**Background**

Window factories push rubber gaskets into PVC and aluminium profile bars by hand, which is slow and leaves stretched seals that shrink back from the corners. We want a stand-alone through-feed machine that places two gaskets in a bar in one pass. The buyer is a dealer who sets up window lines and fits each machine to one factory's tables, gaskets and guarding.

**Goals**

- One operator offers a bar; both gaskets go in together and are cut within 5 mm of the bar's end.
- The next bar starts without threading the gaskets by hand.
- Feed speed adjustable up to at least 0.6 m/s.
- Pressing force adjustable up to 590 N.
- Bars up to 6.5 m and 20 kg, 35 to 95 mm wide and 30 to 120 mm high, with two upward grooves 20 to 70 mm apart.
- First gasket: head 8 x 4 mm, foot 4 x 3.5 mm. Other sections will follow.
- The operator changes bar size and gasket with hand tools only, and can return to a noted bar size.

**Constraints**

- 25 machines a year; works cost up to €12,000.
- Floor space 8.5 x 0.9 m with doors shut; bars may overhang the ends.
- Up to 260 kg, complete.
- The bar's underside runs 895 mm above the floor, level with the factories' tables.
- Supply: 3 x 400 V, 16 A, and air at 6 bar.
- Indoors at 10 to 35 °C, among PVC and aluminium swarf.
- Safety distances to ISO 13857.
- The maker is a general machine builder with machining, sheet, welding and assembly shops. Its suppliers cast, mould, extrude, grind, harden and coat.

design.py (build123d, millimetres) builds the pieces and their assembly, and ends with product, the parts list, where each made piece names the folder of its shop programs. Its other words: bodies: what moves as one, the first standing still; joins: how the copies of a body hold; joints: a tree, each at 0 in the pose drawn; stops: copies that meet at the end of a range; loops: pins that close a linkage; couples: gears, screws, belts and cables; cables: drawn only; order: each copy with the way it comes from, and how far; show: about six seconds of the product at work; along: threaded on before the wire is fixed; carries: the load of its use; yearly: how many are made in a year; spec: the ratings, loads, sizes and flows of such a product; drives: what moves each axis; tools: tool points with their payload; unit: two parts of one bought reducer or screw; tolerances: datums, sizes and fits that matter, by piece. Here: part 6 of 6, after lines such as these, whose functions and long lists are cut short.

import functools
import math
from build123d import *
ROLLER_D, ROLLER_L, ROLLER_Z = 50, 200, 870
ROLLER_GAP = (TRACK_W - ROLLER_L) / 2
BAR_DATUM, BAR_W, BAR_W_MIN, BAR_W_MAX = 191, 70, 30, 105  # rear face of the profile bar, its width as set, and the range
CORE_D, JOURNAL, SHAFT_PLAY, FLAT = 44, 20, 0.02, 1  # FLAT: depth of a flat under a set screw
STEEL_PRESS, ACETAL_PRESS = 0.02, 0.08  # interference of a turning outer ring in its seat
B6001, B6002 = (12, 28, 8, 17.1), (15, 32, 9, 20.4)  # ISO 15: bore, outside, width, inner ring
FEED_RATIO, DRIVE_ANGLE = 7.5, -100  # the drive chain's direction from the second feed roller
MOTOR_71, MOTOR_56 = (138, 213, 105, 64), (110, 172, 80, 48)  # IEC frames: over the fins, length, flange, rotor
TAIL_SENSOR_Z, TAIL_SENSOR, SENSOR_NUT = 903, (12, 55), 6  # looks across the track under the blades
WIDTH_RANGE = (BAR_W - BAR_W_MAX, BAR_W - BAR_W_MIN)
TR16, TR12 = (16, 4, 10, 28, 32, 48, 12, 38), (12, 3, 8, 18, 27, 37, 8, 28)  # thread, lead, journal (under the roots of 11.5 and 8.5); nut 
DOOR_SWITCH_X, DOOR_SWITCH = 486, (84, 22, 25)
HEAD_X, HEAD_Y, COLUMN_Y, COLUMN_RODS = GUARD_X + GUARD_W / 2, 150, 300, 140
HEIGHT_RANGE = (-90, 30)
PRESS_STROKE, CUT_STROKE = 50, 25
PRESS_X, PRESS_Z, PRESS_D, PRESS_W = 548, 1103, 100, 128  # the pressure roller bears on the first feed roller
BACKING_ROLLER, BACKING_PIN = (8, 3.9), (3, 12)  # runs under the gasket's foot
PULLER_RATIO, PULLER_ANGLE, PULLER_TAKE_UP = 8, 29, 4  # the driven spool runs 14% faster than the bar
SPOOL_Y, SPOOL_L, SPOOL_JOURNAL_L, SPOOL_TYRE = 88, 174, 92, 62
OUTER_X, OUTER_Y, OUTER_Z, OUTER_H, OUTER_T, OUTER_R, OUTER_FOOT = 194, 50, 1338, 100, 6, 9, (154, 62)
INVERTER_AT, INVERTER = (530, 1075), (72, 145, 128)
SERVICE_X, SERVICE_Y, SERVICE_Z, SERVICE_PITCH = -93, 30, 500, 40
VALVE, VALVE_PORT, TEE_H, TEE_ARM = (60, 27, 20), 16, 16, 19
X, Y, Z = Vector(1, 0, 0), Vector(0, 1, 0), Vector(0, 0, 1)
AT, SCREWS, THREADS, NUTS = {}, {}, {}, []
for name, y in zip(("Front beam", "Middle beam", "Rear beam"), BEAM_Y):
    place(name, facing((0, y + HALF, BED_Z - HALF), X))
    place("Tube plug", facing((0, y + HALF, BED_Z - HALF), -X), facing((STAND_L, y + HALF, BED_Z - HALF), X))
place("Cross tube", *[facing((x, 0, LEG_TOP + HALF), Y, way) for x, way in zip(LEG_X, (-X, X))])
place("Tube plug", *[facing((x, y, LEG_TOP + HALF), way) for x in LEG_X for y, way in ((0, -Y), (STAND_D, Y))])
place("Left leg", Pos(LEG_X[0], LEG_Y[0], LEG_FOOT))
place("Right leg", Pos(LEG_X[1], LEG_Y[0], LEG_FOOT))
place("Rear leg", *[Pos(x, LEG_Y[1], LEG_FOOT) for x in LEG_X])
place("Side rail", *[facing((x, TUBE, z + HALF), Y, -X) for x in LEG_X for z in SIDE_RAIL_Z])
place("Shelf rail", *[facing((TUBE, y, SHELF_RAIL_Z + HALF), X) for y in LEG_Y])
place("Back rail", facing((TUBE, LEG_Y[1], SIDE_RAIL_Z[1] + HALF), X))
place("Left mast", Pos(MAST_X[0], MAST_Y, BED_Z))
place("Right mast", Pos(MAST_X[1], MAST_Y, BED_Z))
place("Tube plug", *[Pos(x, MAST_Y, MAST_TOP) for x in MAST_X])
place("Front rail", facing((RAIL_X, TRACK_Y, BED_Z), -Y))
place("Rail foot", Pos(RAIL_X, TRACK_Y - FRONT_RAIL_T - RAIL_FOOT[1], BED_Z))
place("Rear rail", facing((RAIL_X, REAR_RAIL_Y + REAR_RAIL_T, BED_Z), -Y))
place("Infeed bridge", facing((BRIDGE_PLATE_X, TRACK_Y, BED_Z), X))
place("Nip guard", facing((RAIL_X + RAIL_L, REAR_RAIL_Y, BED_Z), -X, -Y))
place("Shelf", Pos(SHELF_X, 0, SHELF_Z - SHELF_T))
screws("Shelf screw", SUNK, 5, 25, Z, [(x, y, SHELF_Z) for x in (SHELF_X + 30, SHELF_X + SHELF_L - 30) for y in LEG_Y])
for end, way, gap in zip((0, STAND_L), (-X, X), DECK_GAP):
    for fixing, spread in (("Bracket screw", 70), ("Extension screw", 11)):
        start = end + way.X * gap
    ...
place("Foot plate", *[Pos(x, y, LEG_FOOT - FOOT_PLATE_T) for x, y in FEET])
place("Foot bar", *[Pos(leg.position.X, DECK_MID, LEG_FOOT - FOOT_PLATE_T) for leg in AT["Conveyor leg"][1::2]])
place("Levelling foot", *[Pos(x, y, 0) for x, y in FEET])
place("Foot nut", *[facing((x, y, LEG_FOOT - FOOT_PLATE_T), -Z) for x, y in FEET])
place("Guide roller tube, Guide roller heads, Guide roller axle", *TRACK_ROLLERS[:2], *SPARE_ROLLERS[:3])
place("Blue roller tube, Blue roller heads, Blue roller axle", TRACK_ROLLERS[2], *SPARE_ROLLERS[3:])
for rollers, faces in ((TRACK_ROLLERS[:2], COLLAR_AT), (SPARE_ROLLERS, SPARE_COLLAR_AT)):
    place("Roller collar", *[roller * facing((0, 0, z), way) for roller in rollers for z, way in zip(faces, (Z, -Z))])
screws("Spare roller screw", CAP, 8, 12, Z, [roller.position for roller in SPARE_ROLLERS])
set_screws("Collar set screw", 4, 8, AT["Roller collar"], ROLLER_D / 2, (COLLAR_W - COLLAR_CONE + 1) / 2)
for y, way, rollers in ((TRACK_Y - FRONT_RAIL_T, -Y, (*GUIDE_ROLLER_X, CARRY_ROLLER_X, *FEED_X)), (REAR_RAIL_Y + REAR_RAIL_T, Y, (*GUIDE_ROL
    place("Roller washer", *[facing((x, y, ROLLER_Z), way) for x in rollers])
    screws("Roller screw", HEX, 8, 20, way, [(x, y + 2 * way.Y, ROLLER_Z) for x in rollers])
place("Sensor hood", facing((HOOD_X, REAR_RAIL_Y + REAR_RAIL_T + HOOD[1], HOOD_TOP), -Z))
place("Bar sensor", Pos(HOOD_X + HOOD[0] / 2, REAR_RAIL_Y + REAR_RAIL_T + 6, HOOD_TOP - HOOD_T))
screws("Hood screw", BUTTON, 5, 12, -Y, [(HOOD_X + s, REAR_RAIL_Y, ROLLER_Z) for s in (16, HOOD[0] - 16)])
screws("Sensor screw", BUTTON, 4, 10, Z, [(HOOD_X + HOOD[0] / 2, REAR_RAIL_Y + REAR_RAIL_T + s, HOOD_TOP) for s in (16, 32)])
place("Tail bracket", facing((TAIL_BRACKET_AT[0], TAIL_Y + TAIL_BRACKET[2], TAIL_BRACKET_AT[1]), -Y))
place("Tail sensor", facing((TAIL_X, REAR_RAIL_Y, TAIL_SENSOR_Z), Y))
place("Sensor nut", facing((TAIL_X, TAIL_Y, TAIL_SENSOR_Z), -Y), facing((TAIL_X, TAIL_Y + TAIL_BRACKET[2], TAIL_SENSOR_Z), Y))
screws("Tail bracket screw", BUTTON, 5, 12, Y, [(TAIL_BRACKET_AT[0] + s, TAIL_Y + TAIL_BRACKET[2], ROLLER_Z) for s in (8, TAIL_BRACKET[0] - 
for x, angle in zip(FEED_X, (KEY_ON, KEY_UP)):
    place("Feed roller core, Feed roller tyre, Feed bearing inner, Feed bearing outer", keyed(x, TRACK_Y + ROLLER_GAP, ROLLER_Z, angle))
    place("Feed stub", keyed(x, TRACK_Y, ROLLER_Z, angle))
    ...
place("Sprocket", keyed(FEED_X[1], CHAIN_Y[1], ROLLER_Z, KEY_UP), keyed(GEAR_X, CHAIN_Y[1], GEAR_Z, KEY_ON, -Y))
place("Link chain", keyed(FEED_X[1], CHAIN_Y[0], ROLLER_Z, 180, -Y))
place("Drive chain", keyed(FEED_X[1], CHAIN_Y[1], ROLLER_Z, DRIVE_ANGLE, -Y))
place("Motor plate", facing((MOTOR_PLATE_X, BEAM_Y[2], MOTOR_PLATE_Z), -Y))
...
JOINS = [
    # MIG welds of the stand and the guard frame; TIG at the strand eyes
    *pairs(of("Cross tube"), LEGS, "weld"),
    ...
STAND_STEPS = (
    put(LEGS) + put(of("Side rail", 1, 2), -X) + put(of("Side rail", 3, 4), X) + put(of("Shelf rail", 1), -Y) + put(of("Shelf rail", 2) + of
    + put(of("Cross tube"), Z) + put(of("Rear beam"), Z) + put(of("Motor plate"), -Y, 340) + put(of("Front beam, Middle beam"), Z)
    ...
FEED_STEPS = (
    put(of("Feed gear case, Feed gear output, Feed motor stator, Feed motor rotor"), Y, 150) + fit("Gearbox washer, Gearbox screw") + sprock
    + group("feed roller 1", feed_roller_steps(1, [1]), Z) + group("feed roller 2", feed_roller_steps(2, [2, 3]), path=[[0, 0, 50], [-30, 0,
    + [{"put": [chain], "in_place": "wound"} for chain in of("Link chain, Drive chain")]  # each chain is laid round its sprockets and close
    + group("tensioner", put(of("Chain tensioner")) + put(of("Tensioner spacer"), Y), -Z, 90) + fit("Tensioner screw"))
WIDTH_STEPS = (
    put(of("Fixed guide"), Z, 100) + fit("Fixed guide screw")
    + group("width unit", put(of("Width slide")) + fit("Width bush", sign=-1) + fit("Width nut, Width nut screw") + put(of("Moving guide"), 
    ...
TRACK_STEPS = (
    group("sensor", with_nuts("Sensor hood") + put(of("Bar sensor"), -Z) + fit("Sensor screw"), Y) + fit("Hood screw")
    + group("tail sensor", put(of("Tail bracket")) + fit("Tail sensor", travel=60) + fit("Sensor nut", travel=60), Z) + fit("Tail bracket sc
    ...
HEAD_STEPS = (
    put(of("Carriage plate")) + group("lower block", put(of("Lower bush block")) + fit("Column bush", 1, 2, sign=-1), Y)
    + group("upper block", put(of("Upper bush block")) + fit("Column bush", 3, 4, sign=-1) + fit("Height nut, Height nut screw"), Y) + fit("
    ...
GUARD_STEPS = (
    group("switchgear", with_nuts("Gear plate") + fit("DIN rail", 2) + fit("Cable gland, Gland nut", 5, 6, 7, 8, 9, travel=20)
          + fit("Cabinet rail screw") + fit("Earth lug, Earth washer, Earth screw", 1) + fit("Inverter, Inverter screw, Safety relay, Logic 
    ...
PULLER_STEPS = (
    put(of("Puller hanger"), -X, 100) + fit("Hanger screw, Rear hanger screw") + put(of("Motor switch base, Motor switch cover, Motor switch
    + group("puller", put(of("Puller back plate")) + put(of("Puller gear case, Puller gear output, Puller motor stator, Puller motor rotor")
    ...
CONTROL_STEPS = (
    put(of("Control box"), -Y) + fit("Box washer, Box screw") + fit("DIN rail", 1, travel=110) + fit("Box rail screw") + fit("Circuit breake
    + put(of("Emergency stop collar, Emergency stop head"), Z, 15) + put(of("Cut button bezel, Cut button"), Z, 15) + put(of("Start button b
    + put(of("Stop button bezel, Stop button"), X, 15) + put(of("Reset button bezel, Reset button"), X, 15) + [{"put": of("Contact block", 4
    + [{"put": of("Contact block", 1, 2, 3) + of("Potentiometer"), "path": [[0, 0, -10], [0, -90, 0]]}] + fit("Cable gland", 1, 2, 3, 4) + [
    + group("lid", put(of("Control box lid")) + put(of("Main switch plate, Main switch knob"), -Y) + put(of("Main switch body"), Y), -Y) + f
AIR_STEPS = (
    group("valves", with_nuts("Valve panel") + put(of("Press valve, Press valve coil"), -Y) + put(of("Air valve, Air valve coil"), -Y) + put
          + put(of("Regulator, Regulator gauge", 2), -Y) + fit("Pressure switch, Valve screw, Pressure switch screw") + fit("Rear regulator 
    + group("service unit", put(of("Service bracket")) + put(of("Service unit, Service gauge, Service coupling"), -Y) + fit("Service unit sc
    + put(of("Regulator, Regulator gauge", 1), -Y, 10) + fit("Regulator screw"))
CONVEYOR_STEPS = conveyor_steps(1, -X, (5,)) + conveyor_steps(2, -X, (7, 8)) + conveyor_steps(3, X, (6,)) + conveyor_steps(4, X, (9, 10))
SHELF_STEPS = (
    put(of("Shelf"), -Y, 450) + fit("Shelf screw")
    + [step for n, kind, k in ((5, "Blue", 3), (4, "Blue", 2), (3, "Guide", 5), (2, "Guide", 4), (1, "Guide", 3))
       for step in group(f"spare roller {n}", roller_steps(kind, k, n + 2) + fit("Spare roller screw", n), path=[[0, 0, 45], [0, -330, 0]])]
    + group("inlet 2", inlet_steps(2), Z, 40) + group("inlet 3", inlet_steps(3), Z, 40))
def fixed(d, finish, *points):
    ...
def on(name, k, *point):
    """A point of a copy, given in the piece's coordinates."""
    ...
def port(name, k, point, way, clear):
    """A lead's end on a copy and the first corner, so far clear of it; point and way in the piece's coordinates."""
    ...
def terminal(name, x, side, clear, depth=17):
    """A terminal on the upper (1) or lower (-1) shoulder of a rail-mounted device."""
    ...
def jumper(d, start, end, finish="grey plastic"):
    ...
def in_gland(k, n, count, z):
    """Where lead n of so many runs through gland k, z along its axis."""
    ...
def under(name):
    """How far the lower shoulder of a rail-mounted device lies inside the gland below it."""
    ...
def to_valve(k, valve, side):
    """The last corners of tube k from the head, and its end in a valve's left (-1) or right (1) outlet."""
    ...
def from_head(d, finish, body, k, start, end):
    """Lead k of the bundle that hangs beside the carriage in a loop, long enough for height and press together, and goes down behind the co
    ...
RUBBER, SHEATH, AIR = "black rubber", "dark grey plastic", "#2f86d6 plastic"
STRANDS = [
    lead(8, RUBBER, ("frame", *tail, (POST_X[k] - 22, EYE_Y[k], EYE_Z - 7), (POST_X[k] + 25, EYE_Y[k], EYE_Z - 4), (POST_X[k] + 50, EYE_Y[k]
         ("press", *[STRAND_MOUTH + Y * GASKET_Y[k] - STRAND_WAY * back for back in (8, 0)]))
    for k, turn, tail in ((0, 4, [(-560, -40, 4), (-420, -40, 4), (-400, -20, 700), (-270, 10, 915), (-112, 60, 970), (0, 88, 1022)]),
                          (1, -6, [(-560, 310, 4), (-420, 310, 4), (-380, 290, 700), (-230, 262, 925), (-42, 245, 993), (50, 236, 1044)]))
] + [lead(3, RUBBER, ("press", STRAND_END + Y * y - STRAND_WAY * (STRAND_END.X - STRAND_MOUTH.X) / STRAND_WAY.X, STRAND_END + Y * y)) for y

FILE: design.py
# Air: service unit, dump valve, tee; from there by the pressure switch and a regulator to the cutter's valve, and at full pressure to the press valve.
# The other regulator lies between the press valve and the cylinder's cap end: it sets the pressing force alone, and the valve's pilots and the lift keep 6 bar.
# No check valve holds air in a cylinder: with the coils off, the press valve vents both ends, the cap end back through its regulator, and the cutter vents back through its regulator and the dump valve's silencer.
AIR_TUBES = [
    fixed(8, AIR, *port("Service unit", 1, (1.5 * SERVICE_PITCH + 11, 0, 13), Z, 60), (10, 240, 600), (60, 315, 640), *port("Dump valve", 1, (-VALVE_PORT, 0, 25), Z, 75)[::-1]),
    fixed(6, AIR, *port("Air tee", 1, (0, 10 - TEE_ARM, TEE_H), -Y, 34), (165, 335, 560), *port("Pressure switch", 1, (0, -15, 25), Z, 60)[::-1]),
    fixed(6, AIR, *port("Pressure switch", 1, (0, 15, 25), Z, 45), (175, 360, 632), *port("Regulator", 2, (-25, 0, 22), -X, 95)[::-1]),
    fixed(6, AIR, *port("Regulator", 2, (25, 0, 22), X, 24), (345, 355, 612), (390, 318, 640), *port("Air valve", 1, (0, 0, 25), Z, 85)[::-1]),
    fixed(6, AIR, *port("Air tee", 1, (0, TEE_ARM - 10, TEE_H), Y, 45), (130, 345, 664), (135, 345, 560), (160, 368, 525), (220, 368, 522), (415, 355, 530), *port("Press valve", 1, (0, 0, 25), Z, 50)[::-1]),
    fixed(6, AIR, *port("Press valve", 1, (VALVE_PORT, 0, 25), Z, 55), (440, 350, 548), (520, 358, 550), (825, 358, 563), (825, 90, 563), (795, 40, 632), *port("Regulator", 1, (-25, 0, 22), -X, 55)[::-1]),
    *[from_head(6, AIR, body, k, start, [(494, 364, 862 + 7 * k), (494, 310 - 7 * k, 862 + 7 * k), (466 + 7 * k, 300, 740), *end])
      for k, (body, start, end) in enumerate((
          ("height", port("Press fitting", 2, (0, 0, 8), Z, 25)[:1], to_valve(0, "Press valve", -1)),
          ("height", (*port("Press fitting", 1, (0, 0, 8), Z, 32), Vector(716, HEAD_Y, 1305)),
           ((473, 312, 540), (838, 312, 540), (838, 120, 563), (930, 90, 600), *port("Regulator", 1, (25, 0, 22), X, 30)[::-1])),
          ("press", (*port("Cutter fitting", 1, (0, 0, 8), Z, 38), Vector(700, 228, 1275)), to_valve(2, "Air valve", -1)),
          ("press", (*port("Cutter fitting", 2, (0, 0, 8), Z, 38), Vector(720, 228, 1296)), to_valve(3, "Air valve", 1))))]]
PLUG = (-52, 25, 22)
FIELD = [port("Press valve coil", 1, PLUG, Z, 30), (*port("Press valve coil", 2, PLUG, Z, 30), Vector(420, 370, 645)), port("Air valve coil", 1, PLUG, Z, 45), port("Dump valve coil", 1, PLUG, Z, 30),
         port("Pressure switch", 1, (0, 25, 10), Y, 145), (*port("Bar sensor", 1, (0, 32, -12), Y, 14), Vector(365, 308, 896))]
FIELD_CABLES = [
    fixed(3.4, RUBBER, in_gland(4, n, 6, under("Box terminals")), in_gland(4, n, 6, 44), (596 - 4 * n, 15, 572), (596 - 4 * n, 60, 752), (400 - 4 * n, 250, 752), *([(end[-1].X, end[-1].Y - 1e-3 * n, 752)] if n != 4 else []), *end[::-1])
    for n, end in enumerate(FIELD)]
SENSOR_CABLES = [
    from_head(3, RUBBER, body, 4.1 + 0.6 * n, start, [(in_gland(8, n, 5, 60).X, 374, 885), in_gland(8, n, 5, 60), in_gland(8, n, 5, under("Cabinet terminals"))])
    for n, (body, start) in enumerate((
        ("height", (*port("Press reed switch", 1, (0, 0, 2), Z, 40), Vector(740, 217, 1343))),
        ("height", (*port("Press reed switch", 2, (0, 0, 2), Z, 43), Vector(740, 220, 1293))),
        ("press", (*port("Cutter reed switch", 1, (0, 0, 2), Z, 14), Vector(513, 102, 1332), Vector(513, 240, 1332), Vector(740, 240, 1320)))))
] + [fixed(3, RUBBER, *port("Tail sensor", 1, (0, 0, TAIL_SENSOR[1]), Z, 85), (660, 388, 885), in_gland(8, 4, 5, 60), in_gland(8, 4, 5, under("Cabinet terminals")))]
# Supply: 3 x 400 V with N and PE, 16 A plug, 5 x 1.5 mm2 to the main switch and the C 6 A breaker in the control box.
# 400 V rail: breaker, power cable, cabinet terminals, inverter (0.55 kW, 1.9 A, 2.8 A peak), which stays on the mains all day. It runs both motors together:
#   screened 4 x 1.5 mm2 to the feed motor (0.37 kW, 1.1 A); 4 x 1 mm2 by the motor protection switch to the puller motor (0.09 kW, 0.35 A).
# 24 V rail: power supply, fed at its lower terminals from one pole of the breaker and the neutral; 1.5 A, of which 0.8 A is used: safety relay, logic relay, four valve coils, sensors.
# Emergency stop and door switch: two channels each to the safety relay. It stops the inverter, which brakes in 0.2 s, and drops all valve coils at once;
#   its delayed contacts then take both channels of the inverter's safe torque off. Only the reset button resets it, and that starts nothing.
# Logic relay inputs: start, stop, cut, bar sensor, tail sensor, three reed switches, pressure switch, safety relay. Outputs: press down, press up, cutter, run, creep.
#   Start lets the head sink by its own 80 N; pressure comes on when the lower reed switch sees it down. Then feed and puller run, and a bar that is pushed in takes the strands' ends from the nip.
#   When the bar sensor loses the bar's tail the feed creeps at 30 mm/s, and when the tail sensor loses it, under the blades, the feed stops. Only then does the cut button work.
#   With the cutter up again the feed runs the bar out; its last 58 mm turn the strand roller, which brings the new ends to the nip. Stop halts the feed and lifts the head.
# Buttons, speed dial, valve coils, pressure switch and bar sensor reach the cabinet through the control cable (25 x 0.34 mm2).
# Earth: by the power cable to the cabinet terminals, from there to studs on the gear plate, both walls, the back cover and the stand, and to each motor by its cable.
# A cable of several cores is drawn as its sheath, up to one gland or terminal; the cores' fan-out and the ties that hold cables and tubes to the stand are left off
EARTH = "green plastic"
CABLES = STRANDS + AIR_TUBES + FIELD_CABLES + SENSOR_CABLES + [
    fixed(10, RUBBER, *port("Mains plug", 1, (0, 0, 0), -Z, 150), (452, 446, 230), (467, 446, 342), (510, 462, 480), (512, 466, 565), (498, 285, 565), (496, 318, 630), (556, 318, 690), (566, 270, 705), (560, 40, 735), (525, 20, 556),
          in_gland(2, 0, 1, 60), in_gland(2, 0, 1, -82)),
    fixed(8, SHEATH, in_gland(1, 0, 1, under("Circuit breaker")), in_gland(1, 0, 1, 52), (445, 40, 564), (445, 60, 778), (412, 200, 778), (412, 415, 778), in_gland(6, 0, 1, 115), in_gland(6, 0, 1, under("Cabinet terminals"))),
    fixed(10, SHEATH, in_gland(3, 0, 1, under("Box terminals")), in_gland(3, 0, 1, 60), (545, 40, 556), (540, 70, 778), (426, 180, 778), (426, 430, 778), (560, 430, 785), in_gland(7, 0, 1, 130), in_gland(7, 0, 1, under("Cabinet terminals"))),
    fixed(8, RUBBER, in_gland(5, 0, 1, -57), in_gland(5, 0, 1, 70), *port("Feed motor stator", 1, (-30, MOTOR_71[0] / 2 + 18, -66), -X, 90)[::-1]),
    fixed(6, SHEATH, *port("Inverter", 1, (-10, -INVERTER[1] / 2, 108), -Y, 32), (478, 495, 970), *port("Wall grommet", 1, (0, 0, 34), Z, 10)[::-1], on("Wall grommet", 1, 0, 0, -28), *port("Motor switch base", 1, (0, -58, 16), -Y, 67)[::-1]),
    fixed(6, SHEATH, *port("Motor switch base", 1, (0, 58, 16), Y, 48), (412, 466, 1235), *port("Puller motor stator", 1, (-30, MOTOR_56[0] / 2 + 18, -66), -X, 50)[::-1]),
    fixed(6, RUBBER, *port("Door switch", 1, (10, DOOR_SWITCH[1], 12), Y, 200), in_gland(9, 0, 1, 140), in_gland(9, 0, 1, -190), *terminal("Safety relay", 0, 1, 80, 20)[::-1]),
    jumper(5, terminal("Cabinet terminals", 44, 1, 90), port("Inverter", 1, (0, INVERTER[1] / 2, 40), Y, 42)),
    fixed(4, SHEATH, *terminal("Logic relay", 30, 1, 25, 34), (648, 490, 1137), *port("Inverter", 1, (-INVERTER[0] / 2, 40, 103), -X, 30)[::-1]),
    fixed(4, SHEATH, *terminal("Safety relay", 0, -1, 30, 70), (620, 490, 990), (596, 490, 1050), *port("Inverter", 1, (-INVERTER[0] / 2, 10, 103), -X, 30)[::-1]),
    jumper(5, terminal("Cabinet terminals", -40, 1, 45), terminal("Logic relay", 0, 1, 30)),
    jumper(4, terminal("Cabinet terminals", -30, 1, 60, 26), terminal("Safety relay", 0, 1, 40, 45)),
    jumper(3, terminal("Safety relay", 0, -1, 15), terminal("Logic relay", -20, -1, 20)),
    jumper(3.5, terminal("Cabinet terminals", 34, 1, 25, 8), port("Earth lug", 1, (20, 0, 2.5), X, 25), EARTH),
    fixed(3.5, EARTH, *terminal("Cabinet terminals", 20, 1, 112), (490, 505, 1225), *port("Earth lug", 2, (20, 0, 2.5), X, 45)[::-1]),
    fixed(3.5, EARTH, *terminal("Cabinet terminals", -15, 1, 112, 28), (810, 505, 1225), *port("Earth lug", 3, (20, 0, 2.5), X, 45)[::-1]),
    fixed(3.5, EARTH, *terminal("Cabinet terminals", 5, 1, 240, 28), (620, 480, 1350), (580, 500, 1200), *port("Earth lug", 4, (20, 0, 2.5), X, 70)[::-1]),  # long enough to set the cover aside
    fixed(3.5, EARTH, in_gland(8, 3, 5, under("Cabinet terminals")), in_gland(8, 3, 5, 45), (740, 430, 885), *port("Earth lug", 5, (20, 0, 2.5), X, 25)[::-1]),
    fixed(3, EARTH, *port("Main switch body", 1, (23, 0, -28), X, 22), (590, -85, 762), *terminal("Box terminals", 40, 1, 26, 28)[::-1]),
    fixed(2.5, "blue plastic", *port("Main switch body", 1, (-23, 0, -28), -X, 18), (478, -88, 645), *terminal("Power supply", -10, -1, 15, 20)[::-1]),
    jumper(2.5, terminal("Circuit breaker", 20, -1, 14, 6), terminal("Power supply", 0, -1, 12, 6), "red plastic"),
    fixed(5, SHEATH, *port("Main switch body", 1, (0, 23, -28), Y, 20), (432, -95, 766), *terminal("Circuit breaker", -10, 1, 19)[::-1]),
] + [
    jumper(2.5, start, end, finish) for shift, finish in ((0, "red plastic"), (6, "blue plastic")) for start, end in (
        (terminal("Power supply", 6, 1, 12, 6 + shift), terminal("Box terminals", -38, 1, 27, 6 + shift)),
        *[(port(control, k, (0, -shift, -46), -Z, 10), terminal("Box terminals", x, 1, 28, 18 + shift)) for control, k, x in (
            ("Contact block", 1, -30), ("Contact block", 2, -20), ("Contact block", 3, -12), ("Potentiometer", 1, 12))],
        (port("Contact block", 4, (-shift, 14, -46), -Z, 36), terminal("Box terminals", 24, 1, 22, 18 + shift)),
        (port("Contact block", 5, (-shift, -14, -46), -Z, 8), terminal("Box terminals", 40, -1, 20, 24 + shift)))
] + [
    # The emergency stop's second channel, and the speed dial's wiper
    jumper(2.5, port(control, 1, (0, -shift, -46), -Z, 10), terminal("Box terminals", x, 1, 28, 18 + shift))
    for control, x, shift in (("Contact block", -30, 3), ("Contact block", -30, 9), ("Potentiometer", 12, 3))]


def running(feed):
    """Where the rollers stand when the feed has drawn a bar through by so many degrees."""
    idlers = ["carrying roller", "guide roller 1", "guide roller 2", *[body for body in BODIES if body.startswith("conveyor")]]
    spool, backing = round(-feed * FEED_RATIO / PULLER_RATIO), round(feed * ROLLER_D / BACKING_ROLLER[0])
    return {"feed": feed, "pressure roller": -feed * ROLLER_D / PRESS_D, "puller": spool, "idler spool": spool, "backing roller 1": backing, "backing roller 2": backing, **dict.fromkeys(idlers, feed)}


product = {
    "name": "Through-feed gasket inserting machine",
    "yearly": 25,
    "pieces": PIECES,
    "bodies": BODIES,
    "joins": JOINS,
    "joints": JOINTS,
    "stops": [
        {"joint": "width", "at": WIDTH_RANGE[0], "between": ["Width slide-1", "Width front plate-1"]},
        {"joint": "width", "at": WIDTH_RANGE[1], "between": ["Width slide-1", "Width rear plate-1"]},
        {"joint": "height", "at": HEIGHT_RANGE[0], "between": ["Lower bush block-1", "Column foot-1"]},
        {"joint": "height", "at": HEIGHT_RANGE[1], "between": ["Upper bush block-1", "Column top-1"]},
        {"joint": "height clamp", "at": 0, "between": ["Height clamp knob-1", "Column rod-2"]},
        {"joint": "press", "at": 0, "between": ["Press piston-1", "Press cylinder caps-1"]},
        {"joint": "press", "at": PRESS_STROKE, "between": ["Depth collar-1", "Guide sleeve-1"]},
        {"joint": "cutter", "at": 0, "between": ["Cutter piston-1", "Cutter cylinder-1"]},
        {"joint": "cutter", "at": CUT_STROKE, "between": ["Cutter piston-1", "Cutter cylinder-1"]},
        {"joint": "door", "at": 0, "between": ["Catch plate-1", "Door catch-1"]},
        {"joint": "door", "at": 180, "between": ["Upper hinge flap-1", "Upper hinge leaf-1"]},
    ],
    "loops": [{"between": ["cutter", f"blade {k + 1}"], "type": "slot", "at": list(pin.position), "axis": list(X), "along": list(Y)} for k, pin in enumerate(AT["Blade pin"])],
    "couples": [
        {"follows": "second feed roller", "drive": "feed", "between": ["Sprocket-2", "Sprocket-1"], "belt": "Link chain-1"},
        {"follows": "feed gear", "drive": "second feed roller", "between": ["Sprocket-4", "Sprocket-3"], "belt": "Drive chain-1"},
        {"follows": "feed rotor", "drive": "feed gear", "ratio": FEED_RATIO, "between": ["Feed motor rotor-1", "Feed gear output-1"], "unit": True},
        {"follows": "puller gear", "drive": "puller", "between": ["Sprocket-6", "Sprocket-5"], "belt": "Puller chain-1"},
        {"follows": "puller rotor", "drive": "puller gear", "ratio": PULLER_RATIO, "between": ["Puller motor rotor-1", "Puller gear output-1"], "unit": True},
        {"follows": "strand roller", "drive": "pressure roller", "between": ["Strand roller-1", "Pressure roller-1"], "belt": "Strand belt-1"},
        {"follows": "width", "drive": "width wheel", "ratio": TR16[1] / 360, "between": ["Width nut-1", "Width lead screw-1"], "unit": True},
        {"follows": "height", "drive": "height wheel", "ratio": TR12[1] / 360, "between": ["Height nut-1", "Height lead screw-1"], "unit": True},
    ],
    "drives": [
        {"joint": "feed", "by": ["Feed motor stator-1", "Feed motor rotor-1"], "rated": 15, "peak": 24, "speed": 1600},  # 0.7 m/s at 73 Hz, where the torque has fallen to 11 N m
        {"joint": "press", "by": ["Press cylinder-1", "Press piston-1"], "rated": 590, "peak": 754, "speed": 100},  # 754 N at 6 bar, less the friction of seals and guides
        {"joint": "cutter", "by": ["Cutter cylinder-1", "Cutter piston-1"], "rated": 300, "peak": 377, "speed": 100},
        {"joint": "puller", "by": ["Puller motor stator-1", "Puller motor rotor-1"], "rated": 4.6, "peak": 7, "speed": 1465},  # 0.64 N m x 8 x 0.9; at 73 Hz
    ],
    "tools": [{"on": "Pressure roller-1", "at": [PRESS_X, HEAD_Y, PRESS_Z - PRESS_D / 2], "payload_kg": 0}],
    "carries": [{"on": ["Guide roller tube-1", "Blue roller tube-1", "Guide roller tube-2"], "newtons": 200}],  # a bar of 20 kg
    "tolerances": {
        **{core: {"features": [{"at": [(B6002[1] - STEEL_PRESS) / 2, 0, B6002[2] / 2], "size": "JS6", "ra": 0.8}]} for core in ("Feed roller core", "Spool core")},
        **{stub: {"features": [{"at": [(B6002[0] - SHAFT_PLAY / 2) / 2, 0, length + B6002[2] / 2], "size": "js6", "ra": 0.8}]} for stub, length in (("Feed stub", ROLLER_GAP), ("Spool stub", SPOOL_Y - OUTER_Y))},
    },
    "cables": CABLES,
    "order": STAND_STEPS + FEED_STEPS + WIDTH_STEPS + TRACK_STEPS + group("head", HEAD_STEPS, path=[[0, -15, 0], [0, 0, 700]]) + put(of("Column shim"), Z, 30)
    + [{"put": of("Column screw", k), "path": [[0, -56, 0], aside]} for k, aside in ((1, [-80, 0, 0]), (2, [0, 0, 200]))] + fit("Column screw", 3, 4) + fit("Cutter reed switch", travel=10)
    + [{"put": of("Press reed switch"), "path": [[0, 45, 0], [110, 0, 0], [0, 0, 330]]}]
    + GUARD_STEPS + PULLER_STEPS + CONTROL_STEPS + AIR_STEPS + CONVEYOR_STEPS + SHELF_STEPS,
    "show": [
        {"move": {"height clamp": 180}, "seconds": 0.2},
        {"move": {"width wheel": -1800, "height wheel": -5400}, "seconds": 1.2},
        {"move": {"height clamp": 0}, "seconds": 0.2},
        {"move": {"press": PRESS_STROKE}, "seconds": 0.6},
        {"move": running(1440), "seconds": 1.7, "steady": True},
        {"move": {"cutter": CUT_STROKE}, "seconds": 0.3},
        {"move": {"cutter": 0}, "seconds": 0.3},
        {"move": running(1700), "seconds": 0.4, "steady": True},
        {"move": {"press": 0}, "seconds": 0.6},
        {"move": {"height clamp": 180}, "seconds": 0.2},
        {"move": {"width wheel": 0, "height wheel": 0}, "seconds": 0.8},
        {"move": {"height clamp": 0}, "seconds": 0.2},
    ],
    "spec": {
        "grams": 225000,
        "volts": 400, "watts": 650,
        "loads": [{"on": "Pressure roller-1", "newtons": 590, "way": [0, 0, 1]}, {"on": "Feed roller tyre-1", "newtons": 590, "way": [0, 0, -1]}],
        "work": [{"drive": "width wheel", "by": "hand", "out": "width", "travel": BAR_W_MAX - BAR_W_MIN, "newtons": 100},
                 {"drive": "height wheel", "by": "hand", "out": "height", "travel": HEIGHT_RANGE[1] - HEIGHT_RANGE[0], "newtons": 250}],
    },
}
